Hand-over note after a visit to a volleyball training centre

The coaches feed balls by hand for hours, and the quality drops. They want a mains-powered, wheeled launching machine that throws one ball after another over the net, for serve reception, defence and attack drills. We expect to sell 300 a year.

**Throwing**
- Indoor balls, size 5: 207 to 213 mm across, about 270 g.
- Ball speed up to 15 m/s, with top spin or back spin as chosen.
- Release height from 2.0 m or lower to above the men's net (2.43 m). The full change may take 70 s, and the height must hold with the power off.
- Aim at least 25° to each side, 15° down and 25° up.
- At least one ball every 5 s at any height.
- No ball may come out unasked when the settings are changed.

**Balls**
- Hold at least 20, and throw at least 15 before a refill.
- A standing player loads it, with hands no higher than 1.4 m.

**Moving and storing**
- One person rolls it over a sports floor and parks it.
- The store door is 2.6 m high. Lowered, the machine must pass under it.
- At most 0.8 m wide and 1.4 m long, everything included.
- At most 140 kg with its balls.

**Handling loads**
- 200 N push where it is gripped for moving.
- 100 N from a hand leaning on the edge of the ball store.
- 150 N downward on the supports beneath the stored balls.

**Supply and control**
- 230 V, 180 W rated, standard detachable IEC mains lead.
- The coach changes the settings from the court without a cable.
- An emergency stop on the machine must cut all drives.

It is used in dry halls only.

The designer's answer:

## What a shot does to a tall machine

A 270 g ball at 15 m/s carries ½ × 0.27 × 15² = 30.4 J. Two 150 mm wheels with axes 330 mm apart leave a 180 mm gap and touch a 210 mm ball over 2 × √(180² − 165²) = 144 mm. The mean force is 30.4 / 0.144 = 211 N. For a half-sine pulse the peak is about 330 N.

That peak acts 2.7 m above the floor when the head is raised. It sizes the column, pan bearings, beam and tilt drive.

## Choosing the layout

| Question | Chosen | Alternative | Why it loses |
|---|---|---|---|
| Spin | Wheels above and below the ball | Wheels left and right | A speed difference gives side spin, not top or back spin |
| Ball store | Spiral trough round the column | Open hopper | Balls can bridge over a one-ball outlet |
| Column | Three nested tubes | Two tubes | At this stroke only 247 mm would overlap; three give 711 and 787 mm |
| Pan axis | Under the ball's drop, 190 mm behind the column | On the column | At 30° the chute moves 190 × sin 30° = 95 mm aside; the ball has 18 mm each side |
| Ball stack | Hangs with the lift | Stands on the frame | Lowering by 927 mm would push out 927 / 210 = 4.4 balls |

## A column that rises 927 mm

Square tubes of 100, 80 and 60 mm, with 1.5 mm walls, slide on acetal guides. The inner tube rises 412 mm, then lifts the middle one by two pegs.

The shot bends the middle tube with 330 N × 1.32 m = 436 N m, or 36 MPa on 12.1 cm³. The inner tube sees about 39 MPa. Aimed 30° aside, the corners see 1.37 times as much, up to 53 MPa. Stainless 304 yields near 205 MPa.

A Tr20x4 screw at 240 rpm lifts at 16 mm/s, so full travel takes 58 s. Its 4° lead angle locks under normal thread friction, and the worm gear motor backs it up. The moving mass is an estimated 45 kg, or 440 N, against 800 N rated. Buckling of the 15.5 mm core over 927 mm, with pinned ends, starts near 6.8 kN.

## Getting one ball up without moving the rest

The trough falls 275 mm a turn, a 12° slope at the balls' path. Its outer wall rises about 16 mm above their centres. Two rods then lead the balls back under a wire cage.

The cage has 220 mm clear inside. A wider one would let the stack zigzag more and press harder on its sides. Two gravity pawls at its foot carry eight balls, so these travel with the lift.

A belt-driven fork with four folding fingers pushes the next ball past the pawls, and the top ball tips into the head. Nine balls weigh 24 N and the fork about 13 N; the drive gives 85 N, with 135 N peak. Raised, the stroke is 1,270 mm: up and down at 750 mm/s takes 3.4 s before ramps and pauses. Lowered, it is 343 mm.

## The throwing head

At 3,000 rpm the treads run at π × 0.15 × 50 = 23.6 m/s. Rim and tyre give each wheel about 0.0032 kg m², so the pair stores about 316 J. Two 0.22 N m motors return 138 W between shots.

**Tilt.** The nip is 165 mm below the axis, so the recoil is 330 × 0.165 = 54 N m. A 1,500 N actuator on a 55 mm lever gives 82 N m in mid-range and 74 N m at the ends. The lever clamps on a square, which removes play at that joint.

**Pan.** A 1.8 N m motor through 5:1 gives 9 N m before losses. The recoil points through the pan axis and hardly loads the drive. The two 6005 bearings stand 32 mm apart between centres. The upper one takes the most, with the head aimed 20° down: 330 N × 0.405 m / 0.032 m = 4.2 kN; its static rating is about 6.5 kN.

**Beam.** The recoil pulls with up to about 1.75 kN on each loaded spindle screw. These screws clamp only the lower wall, so it is 3 mm thick; at 2 mm its bending stress would be 2.25 times as high.

**Guards.** Bare, the treads could be touched from above, below and behind at up to 23.6 m/s. A folded sheet with welded sides covers each wheel from its mouth bar round to the ball's path: the upper one ends behind the wheel's top, the lower one runs round to the chute. Only 8 mm lie between the lower wheel and the pan box, so the sheet is 1 mm thick and has nearly 3 mm on either side. Two screws hold each guard on its bar.

## Making 300 a year

| Pieces | Material | Process and what it asks |
|---|---|---|
| Chassis, beam, strut, cage | S235 | Sawn tube, bent wire, laser-cut plate; welded and powder-coated |
| Column tubes, posts, handles | Stainless 304 | Sawn, drilled or bent; polished |
| Feeder track and fork | Stainless 304 | Sawn, bent, laser-cut; welded |
| Cabinet panels | DC01, 0.8 and 1 mm | Laser-cut, the front and back panels folded |
| Wheel guards | DC01, 1 mm | Laser-cut, folded; sides welded on, then powder-coated |
| Base, drum, troughs, cap, pods, chute | ABS | Thermoformed, with draft; openings trimmed |
| Rack frame | 6061-T6 | Sawn and laser-cut; welded |
| Bridge, wheel hubs | 6061-T6 | Laser-cut plate with milled seat; turned and broached |
| Treads | Natural rubber | Pressed, glued on the hubs |
| Spindle, tilt pins | C45 | Turned, drilled; one pin milled square |
| Guides, pawls, fingers | Acetal | Milled blocks; laser-cut flaps |

Five equal half-turn troughs share one mould: 1,500 formings a year.

Motors, actuator, belt module, lead screw, bearings, castors, drag chain, 24 V supply and stop button are bought.

## Cables across three motions

A drag chain with 85 mm bend radius takes up the lift. The trunk then arches into the hollow strut and ends at terminal strips in the pan box. The head's leads pass through the spindle's 16 mm bore. With only 30° each way, no slip ring is needed. The antenna sits under the plastic cap, clear of the steel panels.

## Assembly and access

1. Weld and coat the chassis; fit wheels and base shells.
2. Build the column with its rack frame and bolt it down.
3. Fit the feeder track, then the troughs from the bottom up.
4. Fit posts, belt module, castors, panels, electrics and cap.
5. Lower the cage in; fit pan unit, yoke, head and pods.

The lift's thrust bearing and motor come out downward. The main board, power supply and mains inlet sit on the removable rear service panel.

## Check against the brief

| Target | Verdict |
|---|---|
| Ball size | Met for clearance: 220 mm cage for balls up to 213 mm; feeding to be tested |
| 15 m/s, spin | To be tested; tread speed is 23.6 m/s |
| Release height | Met: about 1.8 to 2.7 m |
| 70 s, holds unpowered | 58 s by calculation; holding to be tested |
| Aim | Met: 30° each side, 20° down, 30° up |
| Ball every 5 s | To be tested; estimate 4.5 s raised |
| No unasked ball | To be tested: the stack rides with the lift, but shaking may still upset the top ball or the pawls |
| 20 held, 15 thrown | Met: 26 held, 18 thrown |
| Loading at 1.4 m | Met: a ball's centre is at 1.23 m at the trough's upper end, and passes over the wall there at 1.228 + 0.019 + 0.107 = 1.35 m |
| Rolling and parking | Two 200 mm wheels, two braked castors; push effort to be tested |
| 2.6 m door | Met: 2.34 m lowered |
| 0.8 × 1.4 m | Met without the outriggers, whose folded fit is to be checked: 0.69 × 1.24 m with the castors trailing; 0.73 m wide with both brake pedals swung outward |
| 140 kg | To be weighed: the budget is 109 kg with balls, but the pieces add up to an estimated 126 kg |
| 200 N on handle | Straight run met: 200 N × 279 mm / 4 on 510 mm³ gives 27 MPa, against 205 MPa; posts and welds to be tested |
| 100 N on edge, 150 N on supports | Arms met at about 50 MPa: 150 N × 159 mm on 464 mm³ at the root, where welding softens 6061-T6 to a yield of about 105 MPa; their welds and the ABS lip to be tested |
| 230 V, 180 W | Voltage and IEC inlet met; average power to be tested, since all drives at rated current exceed 180 W |
| Cable-free control | Receiver and antenna fitted; the hand-held remote is still to be designed, and the range to be tested |
| Emergency stop | Two contacts open two relays in series; stopping time to be tested |

Trade-offs I accept, except where I name a change:
- Eight balls stay in the cage when the rack is empty.
- Sticky balls may bring the feeder to its peak force and cause an empty stroke. That would leave 2 × 4.5 = 9 s between balls, so the push must be measured with sticky balls and the belt module's motor and its current limit sized for it, at some cost in weight.
- At 18 m/s the recoil would reach about 78 N m, above the tilt drive's 74 N m at its ends. The treads can reach that speed, so the controller must hold the ball to 15 m/s; no such limit is shown yet.
- Guide play lets the raised head nod by about 0.3°.
- The cage sags an estimated 6 mm and may brush its front guide rods near the bottom. Its notches leave 1.5 mm round the rods; how far the foot swings has to be worked out, and the notches widened to suit. The upper lift sensor is set 10 mm early for the sag.
- Raised, a sideways push of about 115 N at head height can tip the machine (109 kg × 9.81 × 0.29 m / 2.7 m). It must be moved lowered. It needs two fold-out outriggers, interlocked so that the lift rises only with both out and they fold only with it down. Their reach has to be worked out; folded, they must stay within the 0.8 m width, and they add to the 126 kg.
- The launch wheels are open where the ball passes, and the cage runs through an open hole with 15 mm round its ring. People must keep clear. A reach test at the wheels must show whether a sensor has to stop them as well. A pressure-sensitive edge round the hole must stop the lift; how far it must give has to be worked out, and it may need a wider hole. Coming down, the bridge closes to 21 mm above the middle tube's collar, near hands that load balls, so it needs such an edge too.
- The wheel guards are weak at the bar, where only a flange of 96 × 1 mm holds them. At an assumed yield point of 200 MPa it folds at 96 × 1² / 4 × 200 = 4,800 N mm. About 40 N on the upper guard's rear bend, 117 mm back, would thus press it on the running tread, and a stray ball can push harder. The welded sides must run on in front of the bar as ribs; their height has to be worked out.

A safe stand when raised, a safe hole round the cage and a safe gap under the bridge are missed. The model that follows has neither the outriggers, nor the sensitive edges, nor the guards' ribs, and I won't release the machine for use until it has all three, the 15 m/s limit, notches that clear the guide rods, a feeder motor and current limit sized by the measured push, and any sensor that the reach test calls for.

design.py (build123d, millimetres) builds the pieces and their assembly, and ends with product, the parts list, where each made piece names the folder of its shop programs. Its other words: bodies: what moves as one, the first standing still; joins: how the copies of a body hold; joints: a tree, each at 0 in the pose drawn; after: joints that move first; loose: taken away before the rest moves; stops: copies that meet at the end of a range; loops: pins that close a linkage; couples: gears, screws, belts and cables; followers: pushed along until they touch; cables: drawn only; order: each copy with the way it comes from, and how far; show: about six seconds of the product at work; yearly: how many are made in a year; spec: the ratings, loads, sizes and flows of such a product; drives: what moves each axis; tools: tool points with their payload; unit: two parts of one bought reducer or screw. Part 1 of 6:

FILE: design.py
"""Volleyball launching machine: spiral rack, ball elevator, telescopic column, and a two-wheel head that pans and tilts."""

import functools
from collections import namedtuple
from math import acos, asin, atan2, cos, degrees, hypot, pi, radians, sin, sqrt, tan

from build123d import *


HEIGHT = 3270  # floor to the top of the wire guide, fully raised
BALL = 210  # volleyball, size 5
WALL = 3  # most formed ABS shells
SIDES = (1, -1)
CLEAR = {3: 3.4, 4: 4.5, 5: 5.5, 6: 6.6, 8: 9, 12: 12.5}  # clearance holes, ISO 273
PILOT = 3.3  # for 4.2 tapping screws
UP, DOWN = (Align.CENTER, Align.CENTER, Align.MIN), (Align.CENTER, Align.CENTER, Align.MAX)

# Chassis
RAIL_W, RAIL_H, RAIL_WALL = 30, 40, 2
RAIL_X, RAIL_Z, RAIL_FROM, RAIL_TO = 260, 110, -200, 835
CHASSIS_Z = RAIL_Z + RAIL_H
MEMBER_L = 2 * RAIL_X - RAIL_W
CRUSH_D, CRUSH_WALL = 16, 3.5  # sleeves welded in where a bolt clamps across a tube
END_PLUG_H, END_PLUG_R = 3, 2  # the head of a round tube's plug, and its edge
RIVET_NUT_D, RIVET_NUT_HEAD = 7, 1  # blind rivet nut M5
AXLE_D, AXLE_Y, AXLE_L, END_THREAD = 20, -180, 673, 20
WHEEL_D, WHEEL_W, WHEEL_HUB, WHEEL_X = 200, 45, 50, 311
SPACER_D, SPACER_WALL, SPACER_L = 25, 2, 10.5
CASTOR_X, CASTOR_Y, CASTOR_TRAIL = 275, 800, 30  # the brake pedals stand 45 out behind the plinth
CASTOR_PAD, CASTOR_BOLTS, BOLT_ROOM = (80, 72, 10), (61.5, 51.5), 15
BRACKET_T, BRACKET_W, BRACKET_H, BRACKET_REACH, NOSE_REACH = 4, 30, 28, 90, 172
SHELL_SCREW_Z, SKIRT_SCREW_ANGLES, PLINTH_SCREW_Y = 124, (18, -4), (190, 660)
DECK_SCREW_Y, DECK_BRACKET = 300, (20, 28, 3)
STRAP, STRAP_Y, STRAP_SCREW_Z = (20, 5), 480, (345, 365)

# Base shells
HEM_Z, DECK_Z = 95, 335  # lower edge of skirt and plinth; their top
SHELL_DRAFT = 2
SKIRT_R, SKIRT_END_Y = 346, 150
NECK_H, CREASE_R, DECK_EDGE_R, GLUE_GAP = 30, 4, 7, 0.04
ARCH_R, FENDER_R = 112, 131
FIN_CORE = [(220, -204, 294), (150, -196, 294), (292, -278, 156), (294, -200, 156), (302, -292, 30), (302, -200, 30), (110, -292, 30), (110, -278, 156), (110, -200, 30)]
FIN_R = 24
PLINTH_X, PLINTH_END_Y, PLINTH_WALL = 303, 815, 3.5
PLINTH_STEPS = ((0, DECK_Z, 10), (8, 250, 8), (30, 172, 28))  # how far each stands out, its top, its edge radius

# Rack; the balls run clockwise, seen from above
RACK_R, RACK_PITCH, RACK_FRONT_Z = 205, 275, 1140  # the path of the balls' centres, and its height on the top tier, straight ahead
RACK_START, TROUGH_SWEEP, TROUGHS, TAIL_SWEEP = 25, 180, 5, 90  # degrees
RACK_END = RACK_START - TROUGHS * TROUGH_SWEEP - TAIL_SWEEP
RACK_SLOPE = degrees(atan2(RACK_PITCH, 2 * pi * RACK_R))
TROUGH_SECTION = [(345, -3), (327, 19), (315, 19), (313, -24), (284, -86), (277, -86), (268, -105), (152, -105), (108, -52)]  # lip, a wall past the balls' centres, bead, floor
TROUGH_IN_R, TROUGH_OUT_R, TROUGH_BEND, TROUGH_GLUE = 118, 336, 3, 0.2
ARM_D, ARM_WALL, ARM_END_R, ARM_PITCH = 20, 2, 258, 90
PAD_R, PAD_SIZE, PAD_SCREW, PAD_DROP = (168, 250), (12, 48, 5), 18, 0.17  # two on each arm
RACK_POST, RACK_POST_WALL, RACK_POST_R, RACK_TOP_Z = 25, 2, 79, 1120  # the rack stands round the column on four posts
RACK_BASE_T, RACK_BASE_HOLE, RACK_TIE = 5, 108, (95, 4)
DRUM_R, DRUM_DRAFT, DRUM_END_Y, DRUM_UNDER_BALL = 328.5, 1.5, 275, 28
DRUM_FROM, DRUM_TO, DRUM_SCREW_Z, DRUM_SCREW_ANGLES = -655, -965, 352, (20, 160)
DRUM_Z = DECK_Z + CREASE_R
RACK_BALLS = 18  # the first two wait out of sight, on the track

# Column
TUBE_WALL, OUTER, MIDDLE, INNER = 1.5, 100, 80, 60
OUTER_TOP, MIDDLE_TOP, INNER_TOP = 1384, 1924, 2363
FOOT_SIZE, FOOT_BOLT_X, FOOT_BOLT_Y = (180, 200, 8), 60, 85
FOOT_Z = CHASSIS_Z + FOOT_SIZE[2]
STROKE, MIDDLE_STROKE = 927, 515  # the inner tube rises first, and then takes the middle one with it by two pegs
COLLAR_LIP, COLLAR_T, COLLAR_DEEP, COLLAR_SCREW = 3, 6, 22, 11
SLIDER_H, SLIDER_SPIGOT, SLIDE_PLAY, SEAT_PLAY, LEAD_IN = 25, 24, 1, 0.2, 1
SEAM_RELIEF, SPIGOT_R = (50, 2.5), 16  # sliders bear near their corners, clear of the tube's seam; spigots bear only where the wall gives
PEG_D, PEG_OUT, PEG_ASIDE = 8, 7, 15
THRUST_BORE, THRUST_OD, THRUST_H, THRUST_SEAT = 20, 35, 10, 3  # 51104
THRUST_PLATE, THRUST_BOLTS, FOOT_HOLE = (170, 70, 10), (120, 50), 44  # the bearing and the motor come off downward
HUB_Z = CHASSIS_Z - THRUST_SEAT + THRUST_H  # the screw hub's shoulder
SCREW_HUB_D, SCREW_HUB_L, SCREW_HUB_JOURNAL, SCREW_SOCKET, CROSS_PIN = 32, 45, 8, 23, (6, 30)
SCREW_D, SCREW_LEAD, SCREW_Z = 20, 4, HUB_Z + SCREW_HUB_L - SCREW_SOCKET  # Tr20x4, DIN 103
NUT_D, NUT_L, NUT_FLANGE, NUT_BOLTS = 32, 40, (56, 8), 44
SCREW_L = SCREW_SOCKET + STROKE + NUT_L
LOWER_SLIDER_Z, UPPER_SLIDER_Z = FOOT_Z + MIDDLE_STROKE, HUB_Z + SCREW_HUB_L + NUT_FLANGE[1] + STROKE
PLUG_T, PLUG_BOLTS, SET_SCREW_Z = 10, 32, 170
STAY_Z, STAY_D, STAY_PLATE, CLAMP_T, CLAMP_H, CLAMP_GAP, CLAMP_BOLT_X = 1280, 10, (100, 62, 5), 3, 30, 2, 70

# Cabinet
PANEL_T, SERVICE_T = 0.8, 1
POST_W, POST_D, POST_WALL = 40, 30, 1.2
CAB_X, CAB_FLAT_X, CAB_FRONT_Y, CAB_CORNER_Y = RAIL_X + POST_W / 2 + PANEL_T, 130, 340, 460
CAB_FOOT_Z, CAB_TOP_Z, CAP_HEM_Z, CAP_SIDE_Z, CAP_TOP_Z = 315, 1592, 1570, 1638, 1682
LOWER_POST_Y, UPPER_POST_Y, KNEE_Z, KNEE_ANGLE = 765, 660, 1110, 60
KNEE_L = (LOWER_POST_Y - UPPER_POST_Y) / sin(radians(KNEE_ANGLE))
KNEE_TOP_Z = KNEE_Z + KNEE_L * cos(radians(KNEE_ANGLE))
POST_FOOT, POST_BOLT_Y = (46, 124, 8), (700, 800)
BOND_Y = 725  # the frame's earth screw
HANDLE_D, HANDLE_R, HANDLE_X, HANDLE_Y, HANDLE_TOP_Z = 25, 50, 267, 785, 1545
TRIM_T, TRIM_W, PANEL_LAP = 1.5, 16, 14
SIDE_SCREWS = {LOWER_POST_Y: range(375, 1100, 140), UPPER_POST_Y: range(1215, 1560, 110)}
BACK_X, BACK_SCREW_X, BACK_SEAM_Z, BACK_LAP, SEAM = 253, 247, 1080, 25, 0.5  # the back panel laps over the service panel and sheds water outside it
BACK_SCREWS = {LOWER_POST_Y: range(360, 1050, 170), UPPER_POST_Y: range(1215, 1560, 140)}
CAP_SCREW_Y, CAP_SCREW_Z, CAP_DRAFT = (490, 620), 1581, 1.5
WELD_NUT, WELD_NUT_COLLAR = (9, 3.5), (6, 0.55)  # DIN 929 M4
CAP_HOLE_R, CAP_NOTCH = 156, (250, 62)
PORT_W, PORT_Z = 240, 460  # where the balls enter the cabinet

# Cage and top guide
CAGE_Y, CAGE_FOOT_Z, CAGE_FOOT_T, CAGE_FOOT_R = 505, 1577, 4, (113, 145)
CAGE_TUBE_D, CAGE_TUBE_WALL, WIRE_D, HOOP_IN_R, RING = 16, 1, 5, 126, 15  # 220 clear between the tubes
SET_DOWN = 0.04  # how far crossed wires sink into each other as they are welded
HOOP_R, TUBE_R = HOOP_IN_R + WIRE_D / 2, HOOP_IN_R - CAGE_TUBE_D / 2
TUBE_ANGLES, WIRE_ANGLES = (45, 135, 225, 315), (15, 75, 105, 165, 195, 255, 285, 345)
HOOP_Z, RING_Z = (1955, 2165, 2375, 2585, 2945, 3080), (1738, 2788)
GUIDE_SLOPE, GUIDE_DEPTH, WIRE_BEND = 10, 62, 12
FRONT_TUBE_TOP, FLOOR_RAIL_Z, FLOOR_RAIL_L = 3100, 3093, 135
PICKET_RUNS, PICKET_ANGLES = (60, 190, 300), (225, 270, 315)  # along the straights, and round the nose
RAMP_ANGLE, RAMP_L = 15, 185  # tips the top ball forward
CAGE_BALLS = 8
STRUT, STRUT_X, STRUT_Y, LINK_Y, LINK_BOLT_X = 30, -226, 318, 122, 55
STRUT_WALL, LINK_MITRE = 3, 45  # the strut and its two links carry the whole cage, and the links meet in a welded mitre
CAGE_BRACKET_T, CABLE_HOLE, LUG_W, LUG_END = 5, 20, 56, 246
CHAIN_X, CHAIN, CHAIN_WALL, CHAIN_PITCH, CHAIN_TAB, CHAIN_SCREWS = -198, 28, 3, 30, 8, ((24, -8), (24, 8))
BRACKET_HOLES = (STRUT_X, STRUT_Y - CAGE_Y, 0), (CHAIN_X, 0, 0)
BRACKET_OUTLINE = [(-244, -205), (-208, -205), (-186, -100), (-104, -65), (-116, 24), (-218, 24), (-244, -80)]
CHAIN_LOW_Z, CHAIN_BEND, CHAIN_END_Z, CHAIN_END_L, CHAIN_EAR = 1650, 85, 730, 30, 20  # where it begins to bend, and its fixed end
CHAIN_BRACKET_T, CLIP_Z = 3, 815
CHAIN_BRACKET = [(-275, 662.5), (-240, 662.5), (-168, 725), (-168, 830), (-228, 830), (-275, 710)]
CONDUIT_D, CONDUIT_BEND, CONDUIT_TOP_Z, FITTING = 25, 50, 2850, (31, 18, 4)  # arches from the chain into the strut; the fittings' size, height and floor
FITTING_BARB = 0.4, 3  # how far it catches, and its lead-in
ROD_D, ROD_WALL, ROD_R, ROD_ANGLES, ROD_TOP_Z, ROD_NOTCH = 12, 1, 116, (60, 120, 240, 300), 1660, 15  # they lead the balls up to the cage
MAST, MAST_X, MAST_Y, MAST_TOP_Z, TIE_Z = 25, -240, 560, 1600, (650, 1540)  # one guides the cage's foot, one carries the lift's end sensors
MAST_FOOT_Z, TIE_Y = TIE_Z[0] - MAST / 2, CAGE_Y - MAST / 2
SHOE_L, SHOE_T, SHOE_PLAY, SHOE_SCREWS = 32, 8, 1, [(-238, s * 21) for s in SIDES]

# Feeder: a fork carries one ball at a time up to the cage, and pushes it past the cage's pawls
# The stack stands on those pawls alone, so it rides with the lift, and a change of height moves no ball
CHEEK_T, CHEEK_FLANGE, FEEDER_SCREW, FEEDER_FOOT_X = 2, 29, 19, (-65, 65)
FRONT_CHEEK_Y, FRONT_CHEEK_X, FRONT_CHEEK_TOP, CHEEK_RETURN = -120, 135, 620, 25  # from the cage's axis
REAR_CHEEK_Y, REAR_CHEEK_X, REAR_CHEEK_TOP = ROD_R * sin(radians(ROD_ANGLES[0])) + ROD_D / 2, 80, 350
FEEDER_TOP_Z, FEEDER_TOP_T, FEEDER_HOLE_R, REAR_ROD_Z = (574, 612), 3, 113, 200
TRACK_D, TRACK_GAUGE, TRACK_LEAD, TRACK_GAP, TRACK_FALL, TRACK_STEP = 10, 90, 24, 14, 6, 3  # the step down keeps the ball off the rods' ends
GUARD_D, GUARD_ASIDE, GUARD_GAP = 8, 114, 16  # round the outside of the track's turn
TOP_GUARD_L, TOP_GUARD_RISE = (62, 85), 12  # keeps the next ball down while the fork lifts the first
PAWL_W, PAWL_H, PAWL_PIVOT_Z, PAWL_BORE, PAWL_TOE = 12, 14, 8, 8.3, (7.5, 11.5)  # pawls and fingers alike
PAWL_SLEEVE, PAWL_LUG = (8, 14, 1), (18, 16, 3)
PAWL_PIVOT_R, PAWL_LINE, PAWL_LIFT = 128, [(0, 0), (-45, 0)], 76
FINGER_X, FINGER_Y, FINGER_LINE, FINGER_LIFT = 139, 46, [(0, 0), (-32, 0), (-75, 56)], 45
FORK_X, FORK_Y, FORK_Z, FORK_PLATE = 150, (-60, 117), 276, (80, 5)  # outside, the arms' ends, their top
FEED_STROKE = CAGE_FOOT_Z - 23 - FORK_Z - PAWL_PIVOT_Z  # with the lift up; the controller takes the lift's drop off it
MODULE_Y, MODULE_W, MODULE_END, MODULE_MOTOR = 555, 40, 50, (52, 115)
CARRIER, CARRIER_Z, CARRIER_BOLTS = (16, 56, 80), 223, (40, 30)
MODULE_X = FORK_X + FORK_PLATE[1] + CARRIER[0] + MODULE_W / 2
MODULE_PLATE, MODULE_BOLT_Z, MODULE_TIE_Y, MODULE_TIE_Z, TIE_LAP = (38, 80, 4), 27, 540, (650, 1480), 22

# Pan unit
BRIDGE_T, BRIDGE_X, BRIDGE_Y, BOX_END_Y, BOX_TOP_Z, BOX_T = 12, 80, (-50, 240), 100, 2455, 1.5
BRIDGE_Z = INNER_TOP + BRIDGE_T
BOX_SCREW_Y = (-25, 75)
PAN_Y, PAN_RANGE = 190, 30
PAN_BEARING, PAN_SPACER_L, PAN_SEAT, HOUSING_BOLTS = (25, 47, 12), 20, 4, 70  # 6005
PAN_BEARING_Z = INNER_TOP + PAN_SEAT  # the upper bearing's top
PAN_STACK = 2 * PAN_BEARING[2] + PAN_SPACER_L
HOUSING_D, HOUSING_FLANGE, HOUSING_BORE, HOUSING_SEAT = 56, (84, 6), 41, PAN_BEARING[1] - 0.02  # N7 for the outer rings
SPINDLE_BORE, SPINDLE_SHOULDER, SPINDLE_FLANGE, CLIP_GROOVE, CLIP_T = 16, 31, (58, 7), (23.9, 1.3), 1.2  # DIN 471
MODULE, GEAR_TEETH, PINION_TEETH, GEAR_T, BACKLASH = 1.5, 100, 20, 10, 0.12
PINION_T, PINION_HUB, PINION_BORE = 6, (20, 6.5), 8
PINION_Y = PAN_Y - MODULE * (GEAR_TEETH + PINION_TEETH) / 2
GEAR_Z, SPINDLE_BOLTS, SPINDLE_SEAT = 2383, 46, PAN_BEARING[0] + 0.01  # k5 for the inner rings
HOME_X, HOME_SLOT, HOME_ARC = 55, 20, (10, 35)  # the home sensor, and the window that tells it left from right
BEAM_W, BEAM_H, BEAM_L = 60, 40, 350
BEAM_WALL = 3  # it takes the recoil from the arms' welds to the spindle's screws
BEAM_Z = GEAR_Z + GEAR_T
PAN_MOTOR_Z, PAN_MOTOR_BOLTS = GEAR_Z + 15, [(x, y) for x in (-35, 13) for y in (-15, 15)]
HAT_T, HAT_X, HAT_Y, HAT_SCREWS = 2, (34, 60), (56, 120), [(x, y) for x in (-50, 50) for y in (66, 96)]
STRIP_X, STRIP_Y, STRIP_POLES, STRIP_SCREWS, STRIP_PITCH, STRIP_H, BRIDGE_HOLE = 44, -10, 10, 64, 8, 13, (62, 38)

# Head; its pieces are drawn about the tilt axis, with the mouth upright
TILT_Y, TILT_Z = 5, 2868
TILT_AS_SET, TILT_DOWN, TILT_UP = 10, 20, 30  # degrees; it stands aimed 10 down
POD_X, POD_GAP, POD_OUT_X, POD_LEG_X, POD_EDGE_R, POD_NOSE_R = 145, 0.5, 230, 198, 16, 88
POD_BULB = [(214, 58, 94), (214, 214, 70), (214, 218, -40), (214, 132, -56), (214, 46, -42), (214, 36, 50),
            (120, 52, 102), (120, 26, 94), (120, 224, 77), (120, 229, -70), (120, 176, -124), (120, 24, -108), (120, -2, -66), (180, 170, -112), (180, 42, -98), (180, 224, -64)]
POD_THIGH = [(120, 8, -70), (120, 186, -70), (120, 170, -320), (120, 130, -320), (184, 48, -70), (184, 160, -70), (168, 158, -320), (168, 142, -320), (166, 183, -70)]
POD_SHIN = [(120, 114, -150), (120, 150, -150), (120, 220, -396), (120, 214, -416), (120, 119, -416), (160, 117, -150), (160, 147, -150), (160, 216, -396), (160, 211, -413), (160, 122, -413),
            (182, 134, -290), (182, 166, -290), (182, 180, -398), (182, 136, -398)]
POD_POST_D, POD_POSTS, POD_LEG_POST = 16, ((68, 83), (204, 62)), (150, -380)
YOKE_T, YOKE_RIB, YOKE_RIB_Y, YOKE_RIB_TOP = 5, 40, 163.5, -165  # the rib stands over the beam's front wall
YOKE_X, YOKE_FOOT = POD_X - YOKE_T, BEAM_Z + BEAM_H - TILT_Z
YOKE_OUTLINE = [(-32, 40), (52, 102), (76, 102), (216, 76), (226, 0), (188, -140), (188, -290), (212, -400), (212, YOKE_FOOT), (128, YOKE_FOOT), (116, -280), (32, -100), (-32, -40)]
YOKE_WINDOW = [(52, 42), (150, 30), (184, -14), (150, -150), (134, -220), (56, -70)]
HOOD_T, HOOD_PLAN, HOOD_Z, HOOD_SCREWS = 1.5, [(YOKE_X, 190), (YOKE_X, 263), (56, 341)], (-130, 105), ((203, 20), (198, -40))  # behind the chute, between the pods
MOUTH_X, MOUTH_Y, BAR_H, FRAME_T, FRAME_FLANGE, FRAME_DEEP = 130, -84, 62, 4, 30, 44
MOUTH_STRIP_X, MOUTH_STRIP_T, BAR_SCREW_X, BAR_SCREW_Z = (118, 144), 3, (66, 137), 19
CHEEK_SIDE = [(0, 31), (30, -8), (40, -33), (150, -4), (157, -30), (10, -75), (-40, -104)]  # its arm carries the chute
LAUNCH_D, LAUNCH_W, LAUNCH_APART, TREAD_T, CROWN = 150, 90, 330, 7, 1
RIM_T, WEB_T, BOSS_D, BOSS_L = 4, 6, 28, 36
WHEEL_BRACKET_X, MOTOR_BOLTS, LAUNCH_MOTOR_SIZE = 48, 46, (63, 70)
GUARD_T, GUARD_LINE = 1, [(MOUTH_Y, 13), (MOUTH_Y, 36), (-28, 78), (32, 78)]  # y and z, from the mouth's bar over the wheel
UPPER_GUARD_END, LOWER_GUARD_END = [(50, 60)], [(78, 32), (78, -39)]  # short of the falling ball; round to the chute
GUARD_INSIDE, GUARD_SCREW = (34, 33), (30, 22)  # the sides' inner corner, clear of the wheel's brackets
CHUTE_R, CHUTE_BORE_R, CHUTE_DRAFT = 167, 125, 1.3  # the elbow about the tilt axis, and its hollow
CHUTE_ARC, CHUTE_RIM_Z, CHUTE_LEAN = 70, -44, 15  # from there it flares straight up to a rim that rises toward the back
CHUTE_FRONT_Y, CHUTE_NOTCH, CHUTE_SCREW_Y, CHUTE_SCREW_Z, CHUTE_STRIP = -74, (98, 5, 8), (-50, 45, 140), -12, (16, 3)  # along and under the rim
PIN_FLANGE, PIN_PILOT, PIN_BOLTS, PIN_SHOULDER, PIN_SQUARE, PIN_DOWEL = (56, 4), (12, 2.5), 44, 22, 14, (5, 8)
LEVER_R, LEVER_T, LEVER_HUB, LEVER_EAR, LEVER_SLIT, PINCH_X = 55, 12, 17, (28, 28), 2, -19
ANCHOR, ANCHOR_D, ANCHOR_RIB_Y = (180, 52), 18, 40  # the tilt actuator's rear pin
LEVER_ANGLE = (TILT_UP - TILT_DOWN) / 2  # upright in the middle of the range

# Shafts and bearings
SHAFT_D, SHAFT_SHOULDER, SHAFT_L, SLEEVE_D, SLEEVE_L, MOTOR_BOSS = 12, 15, 120.5, 18, 35, 24
FIT, SLEEVE_HOLE, END_PLAY = 0.02, 20, 0.5  # off a shaft for a slip fit; round a sleeve; how far a shaft ends short of its washer
KEY, KEY_L, KEY_DEEP, KEYWAY_TO = 4, 20, 2.5, 7.8  # DIN 6885 A
Unit = namedtuple("Unit", "bore bolts half flange high ring race ring_to")  # an oval flange bearing
WHEEL_UNIT, TILT_UNIT, UNIT_HOLE, RING_FROM = Unit(12, 48, 19, 5.5, 11.5, 19, 22, 17), Unit(17, 56, 23, 7, 15, 25, 29, 19), 7, 1  # KFL001 and KFL003
WORM_EARS, WORM_EAR_T, WORM_DEEP, WORM_AXIS, WORM_END = 140, 5, 56, (-38, -34), -165
SENSOR_D, SENSOR_L, SENSOR_NUT, SENSOR_GAP = 12, 70, 4, 2
SENSOR_LEAD = 10  # the lift's high sensor stands so far below the stroke's end, so the sagging cage trips it before the stop

# Electrics, on the service panel
BOARD_SIZE, BOARD_AT, BOARD_STAND = (220, 160, 1.6), (-100, 890), 8
PLUGS = {"supply": (101, -55), "stop": (102, 55), "lift": (-50, -71), "feeder": (-5, -71), "index": (45, -71), "low": (-102, -55), "high": (-102, -39), "power": (-40, 71), "signals": (-102, -8), "radio": (60, 62)}
PLUG_H, SUPPLY_POLE_PITCH, STOP_POLE_PITCH = 7, 6.35, 2.5
BOARD_HOLES = [(x, y) for x in (-104, 20, 104) for y in (-74, 74)] + [(-92, 14), (-26, 14), (88, -20)]  # the last three stand behind the fuses and the big plug
SUPPLY_AT, INLET_AT, EARTH_AT, STOP_X = (120, 800), (120, 520), (160, 590), 140
SUPPLY_SIZE, SUPPLY_BOLTS, INLET_CUT, INLET_SCREWS, STANDOFF_D = (225, 124, 41), (150, 50), (27.5, 47.5), 40, 4.2
COVER_AT, COVER_WALL, COVER_DRAFT, COVER_STUDS, COVER_HOLE = (120, 600), 2, 3, (184, 160), 10
COVER_ROOMS = ((-76, 76), (-120, 82), 64), ((-66, 66), (40, 150), 46)  # x, y and depth of the tub and of its neck
COVER_TRIM = (-100, 100), (-132, 120)
ANTENNA, ANTENNA_AT = (40, 10, 1), (105, 653, CAP_TOP_Z - WALL)  # under the plastic cap, clear of the steel panels


# ---------------------------------------------------------------- helpers

def polar(r, angle, z=0):
    return Vector(r * cos(radians(angle)), r * sin(radians(angle)), z)


def seat(point, way):
    """A place whose z points that way."""
    return Location(Plane(point, z_dir=way))


def along_x(x, side=1, y=0, z=0):
    """A place on the right or left whose z points outward, and whose x points up."""
    return Location(Plane((side * x, y, z), x_dir=(0, 0, 1), z_dir=(side, 0, 0)))


def along_y(x, y, z, way=1):
    return Location(Plane((x, y, z), x_dir=(1, 0, 0), z_dir=(0, way, 0)))


def up(z, *places):
    """Those places, moved along their own z."""
    return [p * Location((0, 0, z)) for p in places]


def under(*points):
    """Seats that face down."""
    return [Location(p, (180, 0, 0)) for p in points]


def bolt_circle(d, count, start=45, z=0):
    return [polar(d / 2, start + 360 * k / count, z) for k in range(count)]


def grid(x, y, z=0):
    return [Vector(a * x / 2, b * y / 2, z) for a in SIDES for b in SIDES]


def holes(places, d, reach):
    """Cutters that reach so far to both sides of each place, along its z."""
    return [Solid.make_cylinder(d / 2, 2 * reach, Plane((0, 0, -reach))).moved(p if isinstance(p, Location) else Location(p)) for p in places]


def folded(points, t, r):
    """The section of a sheet that lies to the left of a line through the points, with bends of inner radius r."""
    near = [Vector(p) for p in points]
    left = [Vector(a.Y - b.Y, b.X - a.X).normalized() for a, b in zip(near, near[1:])]
    far = [p + (m + n) * (t / (1 + m.dot(n))) for p, m, n in zip(near, left[:1] + left, left + left[-1:])]
    with BuildSketch() as section:
        Polygon(*near, *far[::-1], align=None)
        for p, q, m, n in zip(near[1:], far[1:], left, left[1:]):
            for corner, radius in zip((p, q), (r + t, r) if m.cross(n).Z > 0 else (r, r + t)):
                fillet(section.vertices().sort_by_distance(corner)[0], radius)
    return section.sketch


def box_tube(w, h, wall, length, start=0, end=0):
    """Hollow section along z from 0, with its ends mitred about x."""
    with BuildPart() as tube:
        with BuildSketch(Plane.XY.offset(-h)):
            RectangleRounded(w, h, 2 * wall)
            RectangleRounded(w - 2 * wall, h - 2 * wall, wall, mode=Mode.SUBTRACT)
        extrude(amount=length + 2 * h)
        split(bisect_by=Plane.XY.rotated((start, 0, 0)), keep=Keep.TOP)
        split(bisect_by=Plane((0, 0, length), z_dir=(0, -sin(radians(end)), cos(radians(end)))), keep=Keep.BOTTOM)
    return tube.part


def round_bar(d, length, wall=0):
    with BuildPart() as bar:
        Cylinder(d / 2, length, align=UP)
        if wall:
            Cylinder(d / 2 - wall, length, align=UP, mode=Mode.SUBTRACT)
    return bar.part


def bent_bar(path, d, wall=0):
    with BuildPart() as bar:
        with BuildSketch(Plane(path @ 0, z_dir=path % 0)):
            Circle(d / 2)
            if wall:
                Circle(d / 2 - wall, mode=Mode.SUBTRACT)
        sweep(path=path)
    return bar.part


def bent_path(points, radius):
    with BuildLine() as line:
        FilletPolyline(*points, radius=radius)
    return line.wire()


def contour(steps, edge, inside=False):
    """(radius, z) along steps of (diameter, from, to), with a lead-in chamfer on each corner that stands out, grooves excepted."""
    way, points = -1 if inside else 1, []
    for k, (d, low, high) in enumerate(steps):
        for z, sign, other in ((low, 1, k - 1), (high, -1, k + 1)):
            open_end = not 0 <= other < len(steps)
            proud = open_end or (way * (d - steps[other][0]) > 2 * edge + 0.5 and steps[other][2] - steps[other][1] > 2)
            points += [(d / 2 - way * edge, z), (d / 2, z + sign * edge)][::sign] if proud else [(d / 2, z)]
    return points


def turned(outside, bore=(), edge=0.5):
    """A round piece along z."""
    with BuildPart() as part:
        with BuildSketch(Plane.XZ):
            inner = contour(bore, edge, True) if bore else [(0, outside[0][1]), (0, outside[-1][2])]
            Polygon(*contour(outside, edge), *inner[::-1], align=None)
        revolve(axis=Axis.Z)
    return part.part


def spur_outline(teeth):
    """Involute teeth of 20 degrees, with one tooth on +x."""
    pitch_r = MODULE * teeth / 2
    base, tip, root = pitch_r * cos(radians(20)), pitch_r + MODULE, pitch_r - 1.25 * MODULE
    involute = lambda r: tan(a := acos(min(base / r, 1))) - a
    half = lambda r: degrees((pi * MODULE - BACKLASH) / (4 * pitch_r) + involute(pitch_r) - involute(r))
    low, step = max(base, root), 360 / teeth
    with BuildLine() as tooth:
        for s in SIDES:
            ThreePointArc(*(polar(r, s * half(r)) for r in (low, (low + tip) / 2, tip)))
            if low > root:
                Line(polar(root, s * half(low)), polar(low, s * half(low)))
        Line(polar(tip, -half(tip)), polar(tip, half(tip)))
        Line(polar(root, half(low)), polar(root, step - half(low)))
    return Face(Wire([edge.rotate(Axis.Z, k * step) for k in range(teeth) for edge in tooth.edges()]))


def keyway(length):
    return Solid.make_box(KEYWAY_TO, KEY, 2 * length, Plane((0, -KEY / 2, -length)))


# ---------------------------------------------------------------- where things lie

def rack_z(angle):
    """Height of a ball's centre on the spiral."""
    return RACK_FRONT_Z + (angle + 90) * RACK_PITCH / 360


def on_rack(angle):
    return Location((0, 0, rack_z(angle)), (0, 0, angle))


def skirt_r(z):
    return SKIRT_R - (z - HEM_Z) * tan(radians(SHELL_DRAFT))


def drum_r(z):
    return DRUM_R - (z - DRUM_Z) * tan(radians(DRUM_DRAFT))


def bumper_x(z):
    out, top, edge = PLINTH_STEPS[-1]
    return PLINTH_X + out - edge + edge / cos(radians(SHELL_DRAFT)) + (top - edge - z) * tan(radians(SHELL_DRAFT))


def on_wall(point, angle, draft):
    """A screw's seat on a drafted wall that faces that angle."""
    return seat(point, polar(cos(radians(draft)), angle, sin(radians(draft))))


RACK_JOINTS = [RACK_START - k * TROUGH_SWEEP for k in range(TROUGHS + 1)] + [RACK_END]
RACK_ARMS = range(RACK_START, RACK_END - 1, -ARM_PITCH)
PAD_SLOPES = [atan2(RACK_PITCH, 2 * pi * r) for r in PAD_R]
PADS = [Location((r, 0, -BALL / 2 - WALL - PAD_DROP), (degrees(a), 0, 0)) for r, a in zip(PAD_R, PAD_SLOPES)]  # their tops, under the trough's floor
SKIRT_FIXINGS = [(polar(skirt_r(SHELL_SCREW_Z), a, SHELL_SCREW_Z), a) for b in SKIRT_SCREW_ANGLES for a in (b, 180 - b)]
NOSE_FIXING = (polar(skirt_r(SHELL_SCREW_Z + BRACKET_T), -90, SHELL_SCREW_Z + BRACKET_T), -90)
PLINTH_FIXINGS = [(Vector(s * bumper_x(SHELL_SCREW_Z), y, SHELL_SCREW_Z), 90 - 90 * s) for y in PLINTH_SCREW_Y for s in SIDES]
SKIRT_SEATS = [on_wall(p, a, SHELL_DRAFT) for p, a in SKIRT_FIXINGS + [NOSE_FIXING]]
PLINTH_SEATS = [on_wall(p, a, SHELL_DRAFT) for p, a in PLINTH_FIXINGS]
DECK_SEATS = [Location((s * RAIL_X, DECK_SCREW_Y, DECK_Z)) for s in SIDES]
DRUM_SEATS = [on_wall(polar(drum_r(DRUM_SCREW_Z), a, DRUM_SCREW_Z), a, DRUM_DRAFT) for a in DRUM_SCREW_ANGLES]
STRAP_SEATS = [along_x(CAB_X, s, STRAP_Y, z) for s in SIDES for z in STRAP_SCREW_Z]
CAP_SEATS = [along_x(CAB_X + WALL + 0.15 + (CAB_TOP_Z - CAP_SCREW_Z) * tan(radians(CAP_DRAFT)), s, y, CAP_SCREW_Z) for y in CAP_SCREW_Y for s in SIDES]
CAP_NUTS = [along_x(PANEL_T - CAB_X, -s, y, CAP_SCREW_Z) for y in CAP_SCREW_Y for s in SIDES]
SIDE_SPOTS = [(y - POST_D / 2 + PANEL_LAP / 2, z) for y, heights in SIDE_SCREWS.items() for z in heights]
SIDE_SEATS = {s: [seat((s * (CAB_X + TRIM_T), y, z), (s, 0, 0)) for y, z in SIDE_SPOTS] for s in SIDES}
BACK_SEATS = {y: [seat((s * BACK_SCREW_X, y + POST_D / 2 + t, z), (0, 1, 0)) for z in heights for s in SIDES] for (y, heights), t in zip(BACK_SCREWS.items(), (SERVICE_T, PANEL_T))}
STAY_SEATS = [seat((s * (STAY_PLATE[0] / 2 - 15), CAB_FRONT_Y + PANEL_T, STAY_Z), (0, 1, 0)) for s in SIDES]
COLLAR_WAYS = [(1, 0, 0), (-1, 0, 0), (0, 1, 0), (0, -1, 0)]
SHELF_WAY = Vector(0, cos(radians(KNEE_ANGLE)), sin(radians(KNEE_ANGLE)))  # square to the knee's top face
SHELF_MIDDLE = Vector(0, (LOWER_POST_Y + UPPER_POST_Y) / 2, (KNEE_Z + KNEE_TOP_Z) / 2) + SHELF_WAY * (POST_D / 2)

CAGE = Location((0, CAGE_Y, 0))
CAGE_TOP_Z = CAGE_FOOT_Z + CAGE_FOOT_T
GUIDE_RUN = (CAGE_Y - PAN_Y) / cos(radians(GUIDE_SLOPE))  # from the cage to the drop over the pan axis
TOP_RIM = Location((0, HOOP_R * sin(pi / 4) * (1 - cos(radians(GUIDE_SLOPE))) - SET_DOWN, HEIGHT - WIRE_D / 2 - HOOP_R * sin(radians(GUIDE_SLOPE))), (GUIDE_SLOPE, 0, 0))
BRACKET_Z = RING_Z[1] - RING / 2 - CAGE_BRACKET_T
PAWLS = [CAGE * Location(polar(PAWL_PIVOT_R, a, CAGE_TOP_Z + PAWL_PIVOT_Z), (0, 0, a)) for a in (90, 270)]
FINGERS = [CAGE * Location((s * FINGER_X, t * FINGER_Y, FORK_Z + PAWL_PIVOT_Z), (0, 0, 90 - 90 * s)) for s in SIDES for t in SIDES]
FEEDER_MEMBER_Y = CAGE_Y + FRONT_CHEEK_Y - FEEDER_SCREW, CAGE_Y + REAR_CHEEK_Y + FEEDER_SCREW
FEED_MODULE = Location((MODULE_X, MODULE_Y, 0))
MODULE_SEATS = [along_x(MODULE_W / 2, z=z + s * MODULE_BOLT_Z) for z in MODULE_TIE_Z for s in SIDES]
CARRIER_SEATS = [along_x(MODULE_W / 2 + CARRIER[0], -1, p.X, CARRIER_Z + p.Y) for p in grid(*CARRIER_BOLTS)]
LIFT_MOTOR = Location((0, 0, CHASSIS_Z - THRUST_PLATE[2]))
PAN_MOTOR = Location(Plane((0, PINION_Y, PAN_MOTOR_Z), x_dir=(0, 1, 0), z_dir=(0, 0, -1)))
PAN_AXIS = Location((0, PAN_Y, 0))
YOKE = Location((0, TILT_Y, TILT_Z))
HEAD = YOKE * Rotation(TILT_AS_SET, 0, 0)
WHEELS = [HEAD * Location((0, 0, z)) for z in (0, -LAUNCH_APART)]
GUARDS = [WHEELS[0], WHEELS[1] * Rotation(0, 180, 0)]  # the lower guard hangs upside down
LAUNCH_MOTOR = along_x(-WHEEL_BRACKET_X - FRAME_T)
LAUNCH_SHOULDER = WHEEL_BRACKET_X + FRAME_T - BOSS_L / 2
LEVER_X = POD_X + TILT_UNIT.ring_to
CHUTE = Location((0, 0, CHUTE_RIM_Z), (CHUTE_LEAN, 0, 0))  # the rim's plane, in the head
LEVER_PIN = Vector(0, -LEVER_R * sin(radians(TILT_AS_SET + LEVER_ANGLE)), LEVER_R * cos(radians(TILT_AS_SET + LEVER_ANGLE)))
EYE_W, EYE_PIN, ACTUATOR_IN, ACTUATOR_STROKE = 20, 10, 155, 50
ACTUATOR_W, ACTUATOR_MOTOR = 44, 38
ACTUATOR_X = LEVER_X + LEVER_T + EYE_W / 2
ACTUATOR_REACH = LEVER_PIN - Vector(0, *ANCHOR)
ACTUATOR = YOKE * Location(Plane((ACTUATOR_X, *ANCHOR), x_dir=ACTUATOR_REACH.cross(Vector(1, 0, 0)), z_dir=ACTUATOR_REACH))
WHEEL_UNITS, TILT_UNITS = [w * along_x(WHEEL_BRACKET_X + FRAME_T) for w in WHEELS], [YOKE * along_x(POD_X, s) for s in SIDES]
SHAFTS = [w * LAUNCH_MOTOR for w in WHEELS]


def on_panel(at, inside=True, turn=0):
    """A place on the service panel, with z pointing away from that face."""
    return Location(Plane((at[0], LOWER_POST_Y + POST_D / 2 + SERVICE_T * (not inside), at[1]), x_dir=(1 if inside else -1, 0, 0), z_dir=(0, -1 if inside else 1, 0))) * Rotation(0, 0, turn)


SUPPLY, INLET, EARTH, COVER = on_panel(SUPPLY_AT, turn=-90), on_panel(INLET_AT, False), on_panel(EARTH_AT), on_panel(COVER_AT)
BOARD = on_panel(BOARD_AT) * Location((0, 0, BOARD_STAND - SERVICE_T))
STOP = Location(Plane(SHELF_MIDDLE + Vector(STOP_X, 0, 0) + SHELF_WAY * (SEAM + PANEL_T), x_dir=(1, 0, 0), z_dir=SHELF_WAY))
LIFT_SENSOR_Z = [CAGE_FOOT_Z + CAGE_FOOT_T / 2 - drop for drop in (STROKE, SENSOR_LEAD)]
LIFT_SENSOR_Y = CAGE_Y + LUG_W / 2 + SENSOR_GAP
SENSORS = [  # the sensing face, with z toward the target; how far behind it the wall begins; the wall
    *((seat((MAST_X, LIFT_SENSOR_Y, z), (0, -1, 0)), MAST_Y - MAST / 2 - LIFT_SENSOR_Y, MAST) for z in LIFT_SENSOR_Z),
    (along_y(0, CAGE_Y + FORK_Y[1] - SENSOR_GAP, FORK_Z - MAST / 2), FORK_Y[1] - SENSOR_GAP - REAR_CHEEK_Y - CHEEK_T, CHEEK_T),
    (Location((HOME_X, PAN_Y, GEAR_Z - SENSOR_GAP)), GEAR_Z - SENSOR_GAP - BRIDGE_Z, BRIDGE_T)]

BALL_LIFT = BALL / 2 / cos(radians(RACK_SLOPE)) - BALL / 2 + 0.1  # a ball sits so much higher on the slope
TRACK_DROP = sqrt(((BALL + TRACK_D) / 2) ** 2 - (TRACK_GAUGE / 2) ** 2)
TRACK = Location(polar(RACK_R, RACK_END, rack_z(RACK_END) + BALL_LIFT - TRACK_STEP), (-TRACK_FALL, 0, 0)) * Location((0, 0, -TRACK_DROP))  # the plane of the two rods
TRACK_HEADING = (RACK_END - 90) % 360
TRACK_R = -(TRACK.position + polar(TRACK_LEAD, TRACK_HEADING)).X / (1 - sin(radians(TRACK_HEADING)))  # the turn that ends on the middle line


def track_line(aside, start, end_y, high=0):
    """From the rack's end into the feeder, so far to the right of the middle and so high above the rods."""
    bend = polar(TRACK_LEAD, TRACK_HEADING) + polar(aside, TRACK_HEADING - 90)
    length = (CAGE_Y + end_y - TRACK.position.Y - high * sin(radians(TRACK_FALL))) / cos(radians(TRACK_FALL))
    with BuildLine() as line:
        Line(bend - polar(TRACK_LEAD - start, TRACK_HEADING), bend)
        turn = JernArc(bend, polar(1, TRACK_HEADING), TRACK_R + aside, 90 - TRACK_HEADING)
        Line(turn @ 1, ((turn @ 1).X, length))
    return line.wire()


def track_rod(side):
    return track_line(side * TRACK_GAUGE / 2, TRACK_GAP, REAR_CHEEK_Y + 2 * CHEEK_T)


def guard_line():
    return track_line(GUARD_ASIDE, GUARD_GAP, FRONT_CHEEK_Y + 2 * CHEEK_T, TRACK_DROP)


def top_guard_line():
    """Forward from under the feeder's top, and then up to lead the balls in."""
    root = Vector(0, -FEEDER_HOLE_R, FEEDER_TOP_Z[0] - GUARD_D / 2)
    knee = root - Vector(0, TOP_GUARD_L[0], 0)
    return bent_path([root, knee, knee + Vector(0, -cos(radians(TOP_GUARD_RISE)), sin(radians(TOP_GUARD_RISE))) * TOP_GUARD_L[1]], 3 * GUARD_D)


def track_z(y, high=0):
    """The height of the rods' centres, or of a line so high above them, that far behind the cage's axis."""
    return TRACK.position.Z - (CAGE_Y + y - TRACK.position.Y) * tan(radians(TRACK_FALL)) + high / cos(radians(TRACK_FALL))


def waiting_balls():
    """A queue up the track and the rack; the first ball leans on the rear rods, over the fork."""
    rod = polar(ROD_R, ROD_ANGLES[0])
    line = track_line(0, 0, rod.Y - sqrt(((BALL + ROD_D) / 2) ** 2 - rod.X ** 2), TRACK_DROP).moved(TRACK * Location((0, 0, TRACK_DROP)))

    def centre(run):
        angle = RACK_END - degrees(run / RACK_R)
        return line @ (run / line.length) if run > 0 else polar(RACK_R, angle, rack_z(angle) + BALL_LIFT)

    run = line.length
    queue = [centre(run)]
    while len(queue) < RACK_BALLS:
        run -= BALL
        for _ in range(6):
            run += (centre(run) - queue[-1]).length - BALL
        queue.append(centre(run))
    return [Location(p) for p in queue]


def pickets():
    """Upright wires that lap the outside of the guide's two loops."""
    spots = [(Vector(s * HOOP_R, -run), 90 - 90 * s) for run in PICKET_RUNS for s in SIDES] + [(polar(HOOP_R, a) - Vector(0, GUIDE_RUN), a) for a in PICKET_ANGLES]
    rim, places = Plane(CAGE * TOP_RIM), []
    for point, angle in spots:
        along = rim.from_local_coords(polar(1, angle + 90)) - rim.origin
        places.append(Location(rim.from_local_coords(point) + along.cross(Vector(0, 0, 1)).normalized() * (WIRE_D - SET_DOWN) - Vector(0, 0, GUIDE_DEPTH + WIRE_D / 2)))
    return places


TUBE_X = TUBE_R * cos(radians(TUBE_ANGLES[0]))
LOWER_LOOP = Location((0, CAGE_Y, -GUIDE_DEPTH)) * TOP_RIM
FLOOR_RAIL = Vector(TUBE_X, CAGE_Y - TUBE_X - CAGE_TUBE_D / 2 - WIRE_D / 2 * sin(radians(GUIDE_SLOPE)), FLOOR_RAIL_Z)  # where it leaves the front tube
FLOOR_RAIL_RISE = Vector(HOOP_R - TUBE_X, 0, -Plane(LOWER_LOOP).to_local_coords(FLOOR_RAIL).Z)  # from its bend up to the lower loop
ARM_REACH = (ARM_D / 2 + PAD_SIZE[2]) / cos((PAD_SLOPES[0] - PAD_SLOPES[1]) / 2)  # an arm touches both its pads
ARM_ROOT = Location((RACK_POST_R + RACK_POST / 2, ARM_REACH * sin(sum(PAD_SLOPES) / 2), PADS[0].position.Z - ARM_REACH * cos(sum(PAD_SLOPES) / 2)))
MIDDLE_Z, INNER_Z = LOWER_SLIDER_Z + SLIDER_H, UPPER_SLIDER_Z + SLIDER_H  # the tubes' lower ends
PEGS = [along_x(MIDDLE / 2, s, s * PEG_ASIDE, INNER_Z + PEG_D / 2) for s in SIDES]
CHAIN_L = BRACKET_Z - CHAIN_LOW_Z
CHAIN_END = Location((CHAIN_X, CAGE_Y + 2 * CHAIN_BEND, CHAIN_END_Z))
CHAIN_END_SEATS = [along_y(s * CHAIN_EAR, CHAIN / 2, CHAIN_END_L / 2) for s in SIDES]
CHAIN_BRACKET_Y = CHAIN_END.position.Y + CHAIN / 2
LINK_Z = INNER_TOP - STRUT / 2
LINK_END_X = LINK_BOLT_X + STRUT / 2
SIDE_LINK_L, CROSS_LINK_L = STRUT_Y - LINK_Y - STRUT / 2, LINK_END_X - STRUT_X
STRIPS = [Location((s * STRIP_X, STRIP_Y, BRIDGE_Z), (0, 0, 90)) for s in SIDES]
BOX_SEATS = [along_x(BRIDGE_X + BOX_T, s, y, BRIDGE_T / 2) for y in BOX_SCREW_Y for s in SIDES]
BAR_SEATS = [along_y(s * x, MOUTH_Y, t * BAR_SCREW_Z, -1) for x in BAR_SCREW_X for s in SIDES for t in SIDES]
GUARD_SEATS = [along_y(s * GUARD_SCREW[0], MOUTH_Y - GUARD_T, GUARD_SCREW[1], -1) for s in SIDES]
GUARD_SIDES = [(s * (WHEEL_BRACKET_X + GUARD_T / 2), 0, 0) for s in SIDES]
CLIP_D, CLIP_BAND, CLIP_LEGS, CLIP_SCREW = 15, (12, 1.4), 3, 15.5  # nylon P-clip: bundle, band, both legs, from the bundle to the screw
CLIP = Location(Plane((CHAIN_X, CHAIN_BRACKET_Y, CLIP_Z), x_dir=(-1, 0, 0), z_dir=(0, -1, 0)))
BOND = Location((RAIL_X, BOND_Y, FOOT_Z), (0, 0, 180))
DEFLECTOR_Z = HOOP_Z[-1] + (HOOP_R - SET_DOWN - TUBE_X) / tan(radians(RAMP_ANGLE))
RAMP = CAGE * Location((0, HOOP_R - SET_DOWN, HOOP_Z[-1]), (RAMP_ANGLE, 0, 0)) * Location((0, SET_DOWN - WIRE_D, -WIRE_D))  # across the top hoop and the deflector


def stacked_balls():
    """They stand on the cage's pawls, and lean in turn on its front and rear tubes."""
    stack = [Vector(0, 0, CAGE_TOP_Z + PAWL_PIVOT_Z + sqrt(((BALL + PAWL_H) / 2) ** 2 - (PAWL_PIVOT_R + PAWL_LINE[-1][0]) ** 2))]
    for k in range(1, CAGE_BALLS):
        z = stack[-1].Z + BALL
        for _ in range(6):
            reach = CAGE_TUBE_D / 2 - END_PLUG_R + sqrt((BALL / 2 + END_PLUG_R) ** 2 - max(z - FRONT_TUBE_TOP + END_PLUG_R, 0) ** 2)
            y = (-1) ** k * (TUBE_X - sqrt(reach ** 2 - TUBE_X ** 2))
            z = stack[-1].Z + sqrt(BALL ** 2 - (y - stack[-1].Y) ** 2)
        stack.append(Vector(0, y, z))
    return [CAGE * Location(p) for p in stack]


def round_tube(size, z):
    """The four screws' seats on a square tube."""
    return [seat(Vector(way) * size / 2 + Vector(0, 0, z), way) for way in COLLAR_WAYS]


# ---------------------------------------------------------------- formed shells

def soft_hull(corners, radius):
    """A convex body with flat facets and all edges rounded."""
    with BuildPart() as hull:
        ConvexPolyhedron(corners)
        offset(amount=radius, kind=Kind.ARC)
    return hull.part


def creases(body):
    """The edges where two faces meet in a hollow."""
    beside = {}
    for face in body.faces():
        for edge in face.edges():
            beside.setdefault(edge, []).append(face.normal_at(edge @ 0.5))
    return [e for e, n in beside.items() if n[0].dot(n[-1]) < 0.995 and body.is_inside(e @ 0.5 + (n[0] - n[-1]).normalized() * 0.3)]


def shell_of(body, low, high, wall=WALL):
    """The wall between body(0) and body(wall), trimmed to a box."""
    with BuildPart() as shell:
        add(body(0))
        add(body(wall), mode=Mode.SUBTRACT)
        add(Solid.make_box(*(Vector(high) - Vector(low)), Plane(low)), mode=Mode.INTERSECT)
    return shell.part


@functools.cache
def base_body(inset):
    """Skirt, neck, wheel arches and the fins in front of them."""
    with BuildPart() as body:
        with BuildSketch(Plane.XZ) as half:
            neck = [(drum_r(z) - WALL - GLUE_GAP - inset, z) for z in (DECK_Z - inset, DECK_Z + NECK_H + 15 - inset)]
            Polygon((0, 0), (skirt_r(0) - inset, 0), (skirt_r(DECK_Z - inset) - inset, DECK_Z - inset), *neck, (0, neck[1][1]), align=None)
            fillet(half.vertices().group_by(Axis.Y)[1].sort_by(Axis.X)[1], DECK_EDGE_R - inset)
        revolve(axis=Axis.Z)
        fin = soft_hull(FIN_CORE, FIN_R - inset)
        add([fin, fin.mirror(Plane.YZ)])
        with BuildSketch(Plane((0, AXLE_Y, HEM_Z - 6), x_dir=(1, 0, 0), z_dir=(0, -1, 0)), mode=Mode.PRIVATE) as arch:
            lip, shoulder = SKIRT_R - 3 - inset, (270, FENDER_R + 2 - inset)
            Polygon((215, 0), (215, 90 - inset), shoulder, (lip, FENDER_R - inset), (lip, ARCH_R + WALL - inset), (lip + 16, ARCH_R + WALL - inset), (lip + 16, 0), align=None)
            fillet(arch.vertices().sort_by_distance((lip, FENDER_R - inset))[0], 14 - inset)
            fillet(arch.vertices().sort_by_distance(shoulder)[0], 50 - inset)
        fender = revolve(arch.sketch, Axis((0, AXLE_Y, HEM_Z - 6), (1, 0, 0)), mode=Mode.PRIVATE)
        add([fender, fender.mirror(Plane.YZ)])
        split(bisect_by=Plane.XY.offset(HEM_Z - 5.8), keep=Keep.TOP)
        fillet(creases(body.part), CREASE_R + inset)
    return body.part


def make_base_shell():
    with BuildPart() as shell:
        add(shell_of(base_body, (-SKIRT_R, -400, HEM_Z), (SKIRT_R, SKIRT_END_Y, DECK_Z + NECK_H)))
        add(holes(SKIRT_SEATS, CLEAR[4], 5), mode=Mode.SUBTRACT)
        add(holes(up(-WALL, *DRUM_SEATS), PILOT, 5), mode=Mode.SUBTRACT)
    return shell.part


def cabinet_plan(grow, back):
    """The cabinet's corners seen from above, from the right back round the front."""
    bevel = atan2(CAB_CORNER_Y - CAB_FRONT_Y, CAB_X - CAB_FLAT_X)
    right = [(CAB_X + grow, back + grow), (CAB_X + grow, CAB_CORNER_Y - grow * tan(pi / 4 - bevel / 2)), (CAB_FLAT_X + grow * tan(bevel / 2), CAB_FRONT_Y - grow)]
    return right + [(-x, y) for x, y in right[::-1]]

@functools.cache
def plinth_body(inset):
    """Three steps that widen toward the floor; the lowest is a round bumper."""
    with BuildPart() as body:
        for out, top, edge in PLINTH_STEPS:
            x, y, lean = PLINTH_X + out - edge, PLINTH_END_Y + out - edge, (top - edge - 60) * tan(radians(SHELL_DRAFT))
            add(soft_hull([(s * (x + k), v, z) for s in SIDES for k, z in ((0, top - edge), (lean, 60)) for v in (SKIRT_END_Y - 12 - k, y + k)], edge - inset))
    return body.part


def plinth_opening():
    with BuildSketch() as opening:
        Polygon(*cabinet_plan(2.5, LOWER_POST_Y + POST_D / 2)[::-1], align=None)
        fillet(opening.vertices(), 4.5)
    return opening.sketch


def make_plinth():
    with BuildPart() as plinth:
        add(shell_of(plinth_body, (-400, SKIRT_END_Y + 0.5, HEM_Z), (400, 900, DECK_Z + 1), PLINTH_WALL))
        with BuildSketch(Plane.XY.offset(DECK_Z)):
            add(plinth_opening())
        extrude(amount=10, both=True, mode=Mode.SUBTRACT)
        add(holes(PLINTH_SEATS + DECK_SEATS, CLEAR[4], 5), mode=Mode.SUBTRACT)
    return plinth.part


@functools.cache
def cap_body(inset):
    """A band that laps the panels, and a roof that falls toward the sides."""
    edge, back, lean = 7, UPPER_POST_Y + POST_D / 2 + PANEL_T, tan(radians(CAP_DRAFT))
    ring = lambda grow, z: [(x, y, z) for x, y in cabinet_plan(grow - edge, back)]
    with BuildPart() as body:
        band = WALL + 0.05
        add(soft_hull(ring(band + 45 * lean, CAB_TOP_Z - 45) + ring(band - 2 * lean, CAB_TOP_Z + 2), edge - inset))
        eaves = ring(-3.5, CAP_SIDE_Z - edge)
        ridge = [(s * CAB_FLAT_X, y, CAP_TOP_Z - edge) for s in SIDES for y in (eaves[2][1] + 2.5, eaves[0][1] - 2.5)]
        add(soft_hull(ring(-1, CAB_TOP_Z - 10) + eaves + ridge, edge - inset))
    return body.part


def cap_opening():
    with BuildSketch() as opening:
        with Locations((0, CAGE_Y)):
            Circle(CAP_HOLE_R)
            RectangleRounded(*CAP_NOTCH, 5, align=(Align.MAX, Align.CENTER))
    return opening.sketch


def make_cap():
    with BuildPart() as cap:
        add(shell_of(cap_body, (-400, 300, CAP_HEM_Z), (400, 700, CAP_TOP_Z + 1)))
        with BuildSketch(Plane.XY.offset(CAP_TOP_Z)):
            add(cap_opening())
        extrude(amount=45, both=True, mode=Mode.SUBTRACT)
        add(holes(CAP_SEATS, CLEAR[4], 5), mode=Mode.SUBTRACT)
    return cap.part


def drum_body(inset):
    low, high = DRUM_Z - WALL - 2, rack_z(DRUM_FROM) - inset
    with BuildPart() as body:
        with BuildSketch(Plane.XZ) as half:
            Polygon((0, low), (drum_r(low) - inset, low), (drum_r(high) - inset, high), (0, high), align=None)
            fillet(half.vertices().group_by(Axis.Y)[-1].sort_by(Axis.X)[-1], 12 - inset)
        revolve(axis=Axis.Z)
    return body.part


def make_drum():
    """A tapered tub, open toward the cabinet; its top edge climbs under the troughs' lip."""
    with BuildPart() as drum:
        with BuildSketch(Plane.XZ, mode=Mode.PRIVATE) as section, Locations((DRUM_R + 5, RACK_FRONT_Z + RACK_PITCH / 4 - DRUM_UNDER_BALL)):
            Rectangle(25, 400, align=(Align.MAX, Align.MAX))
        add(shell_of(drum_body, (-400, -400, DRUM_Z), (400, DRUM_END_Y, HEIGHT)))
        add(helical(section.sketch.face(), DRUM_TO, DRUM_FROM - DRUM_TO), mode=Mode.INTERSECT)
        add(holes(DRUM_SEATS, CLEAR[4], 5), mode=Mode.SUBTRACT)
    return drum.part


def trough_section():
    """Cut through the column, with the ball's centre at height 0; the rims are not yet trimmed."""
    return folded(TROUGH_SECTION, WALL, TROUGH_BEND)


def spiral(angle):
    return Location((0, 0, angle * RACK_PITCH / 360), (0, 0, angle))


def helical(face, start, angle):
    """A section in the XZ plane, screwed up the rack's spiral from one angle on."""
    return Solid.sweep(face.moved(spiral(start)), Edge.make_helix(RACK_PITCH, RACK_PITCH * angle / 360, RACK_R).moved(spiral(start)), is_frenet=True)


def trough_seats(angle):
    """On the floor, over the ends of the pads; the floor's twist lifts a head a little."""
    ends = [(a, y) for a in range(0, angle + 1, ARM_PITCH) for y in (-PAD_SCREW, PAD_SCREW) if 0 < a + y < angle]
    return [spiral(a) * pad * Location((0, y, (WALL + PAD_DROP) * cos(slope) + 2 * slope ** 2)) for a, y in ends for pad, slope in zip(PADS, PAD_SLOPES)]


def trough(angle):
    """Drawn with its low end on +x."""
    gap = TROUGH_GLUE / 2
    with BuildPart() as part:
        with BuildSketch(Plane.XZ) as section:
            add(trough_section())
            with Locations((TROUGH_IN_R, 0)):
                Rectangle(TROUGH_OUT_R - TROUGH_IN_R, 2 * BALL, align=(Align.MIN, Align.CENTER), mode=Mode.INTERSECT)
        add(helical(section.sketch.face(), -1, angle + 2))
        add(Solid.make_box(800 if angle > 90 else 400, 400, 600, Plane((-400 if angle > 90 else gap, gap, -200))), mode=Mode.INTERSECT)
        add(holes(trough_seats(angle), CLEAR[5], 5), mode=Mode.SUBTRACT)
    return part.part


def make_trough():
    return trough(TROUGH_SWEEP)


def make_tail_trough():
    return trough(TAIL_SWEEP)


@functools.cache
def pod_body(inset):
    """The right pod: a round nose about the tilt axis, a faceted bulb, and a leg down to the beam."""
    with BuildPart() as body:
        with BuildSketch(Plane.XY) as nose:
            Polygon((106 + inset, 0), (106 + inset, POD_NOSE_R + 2 - inset), (POD_OUT_X - inset, POD_NOSE_R - 5 - inset), (POD_OUT_X - inset, 0), align=None)
            fillet(nose.vertices().group_by(Axis.Y)[-2], 34 - inset)
        revolve(axis=Axis.X)
        for core in (POD_BULB, POD_THIGH, POD_SHIN):
            add(soft_hull(core, POD_EDGE_R - inset))
    return body.part


@functools.cache
def make_right_pod():
    with BuildPart() as pod:
        add(shell_of(pod_body, (POD_X + POD_GAP, -200, -500), (300, 300, 200)))
    return pod.part


def make_left_pod():
    with BuildPart() as pod:
        add(mirror(make_right_pod(), Plane.YZ, mode=Mode.PRIVATE))
    return pod.part


def make_pod_post():  # glued into the pod
    return pod_post(POD_OUT_X)


def make_pod_leg_post():
    return pod_post(POD_LEG_X)
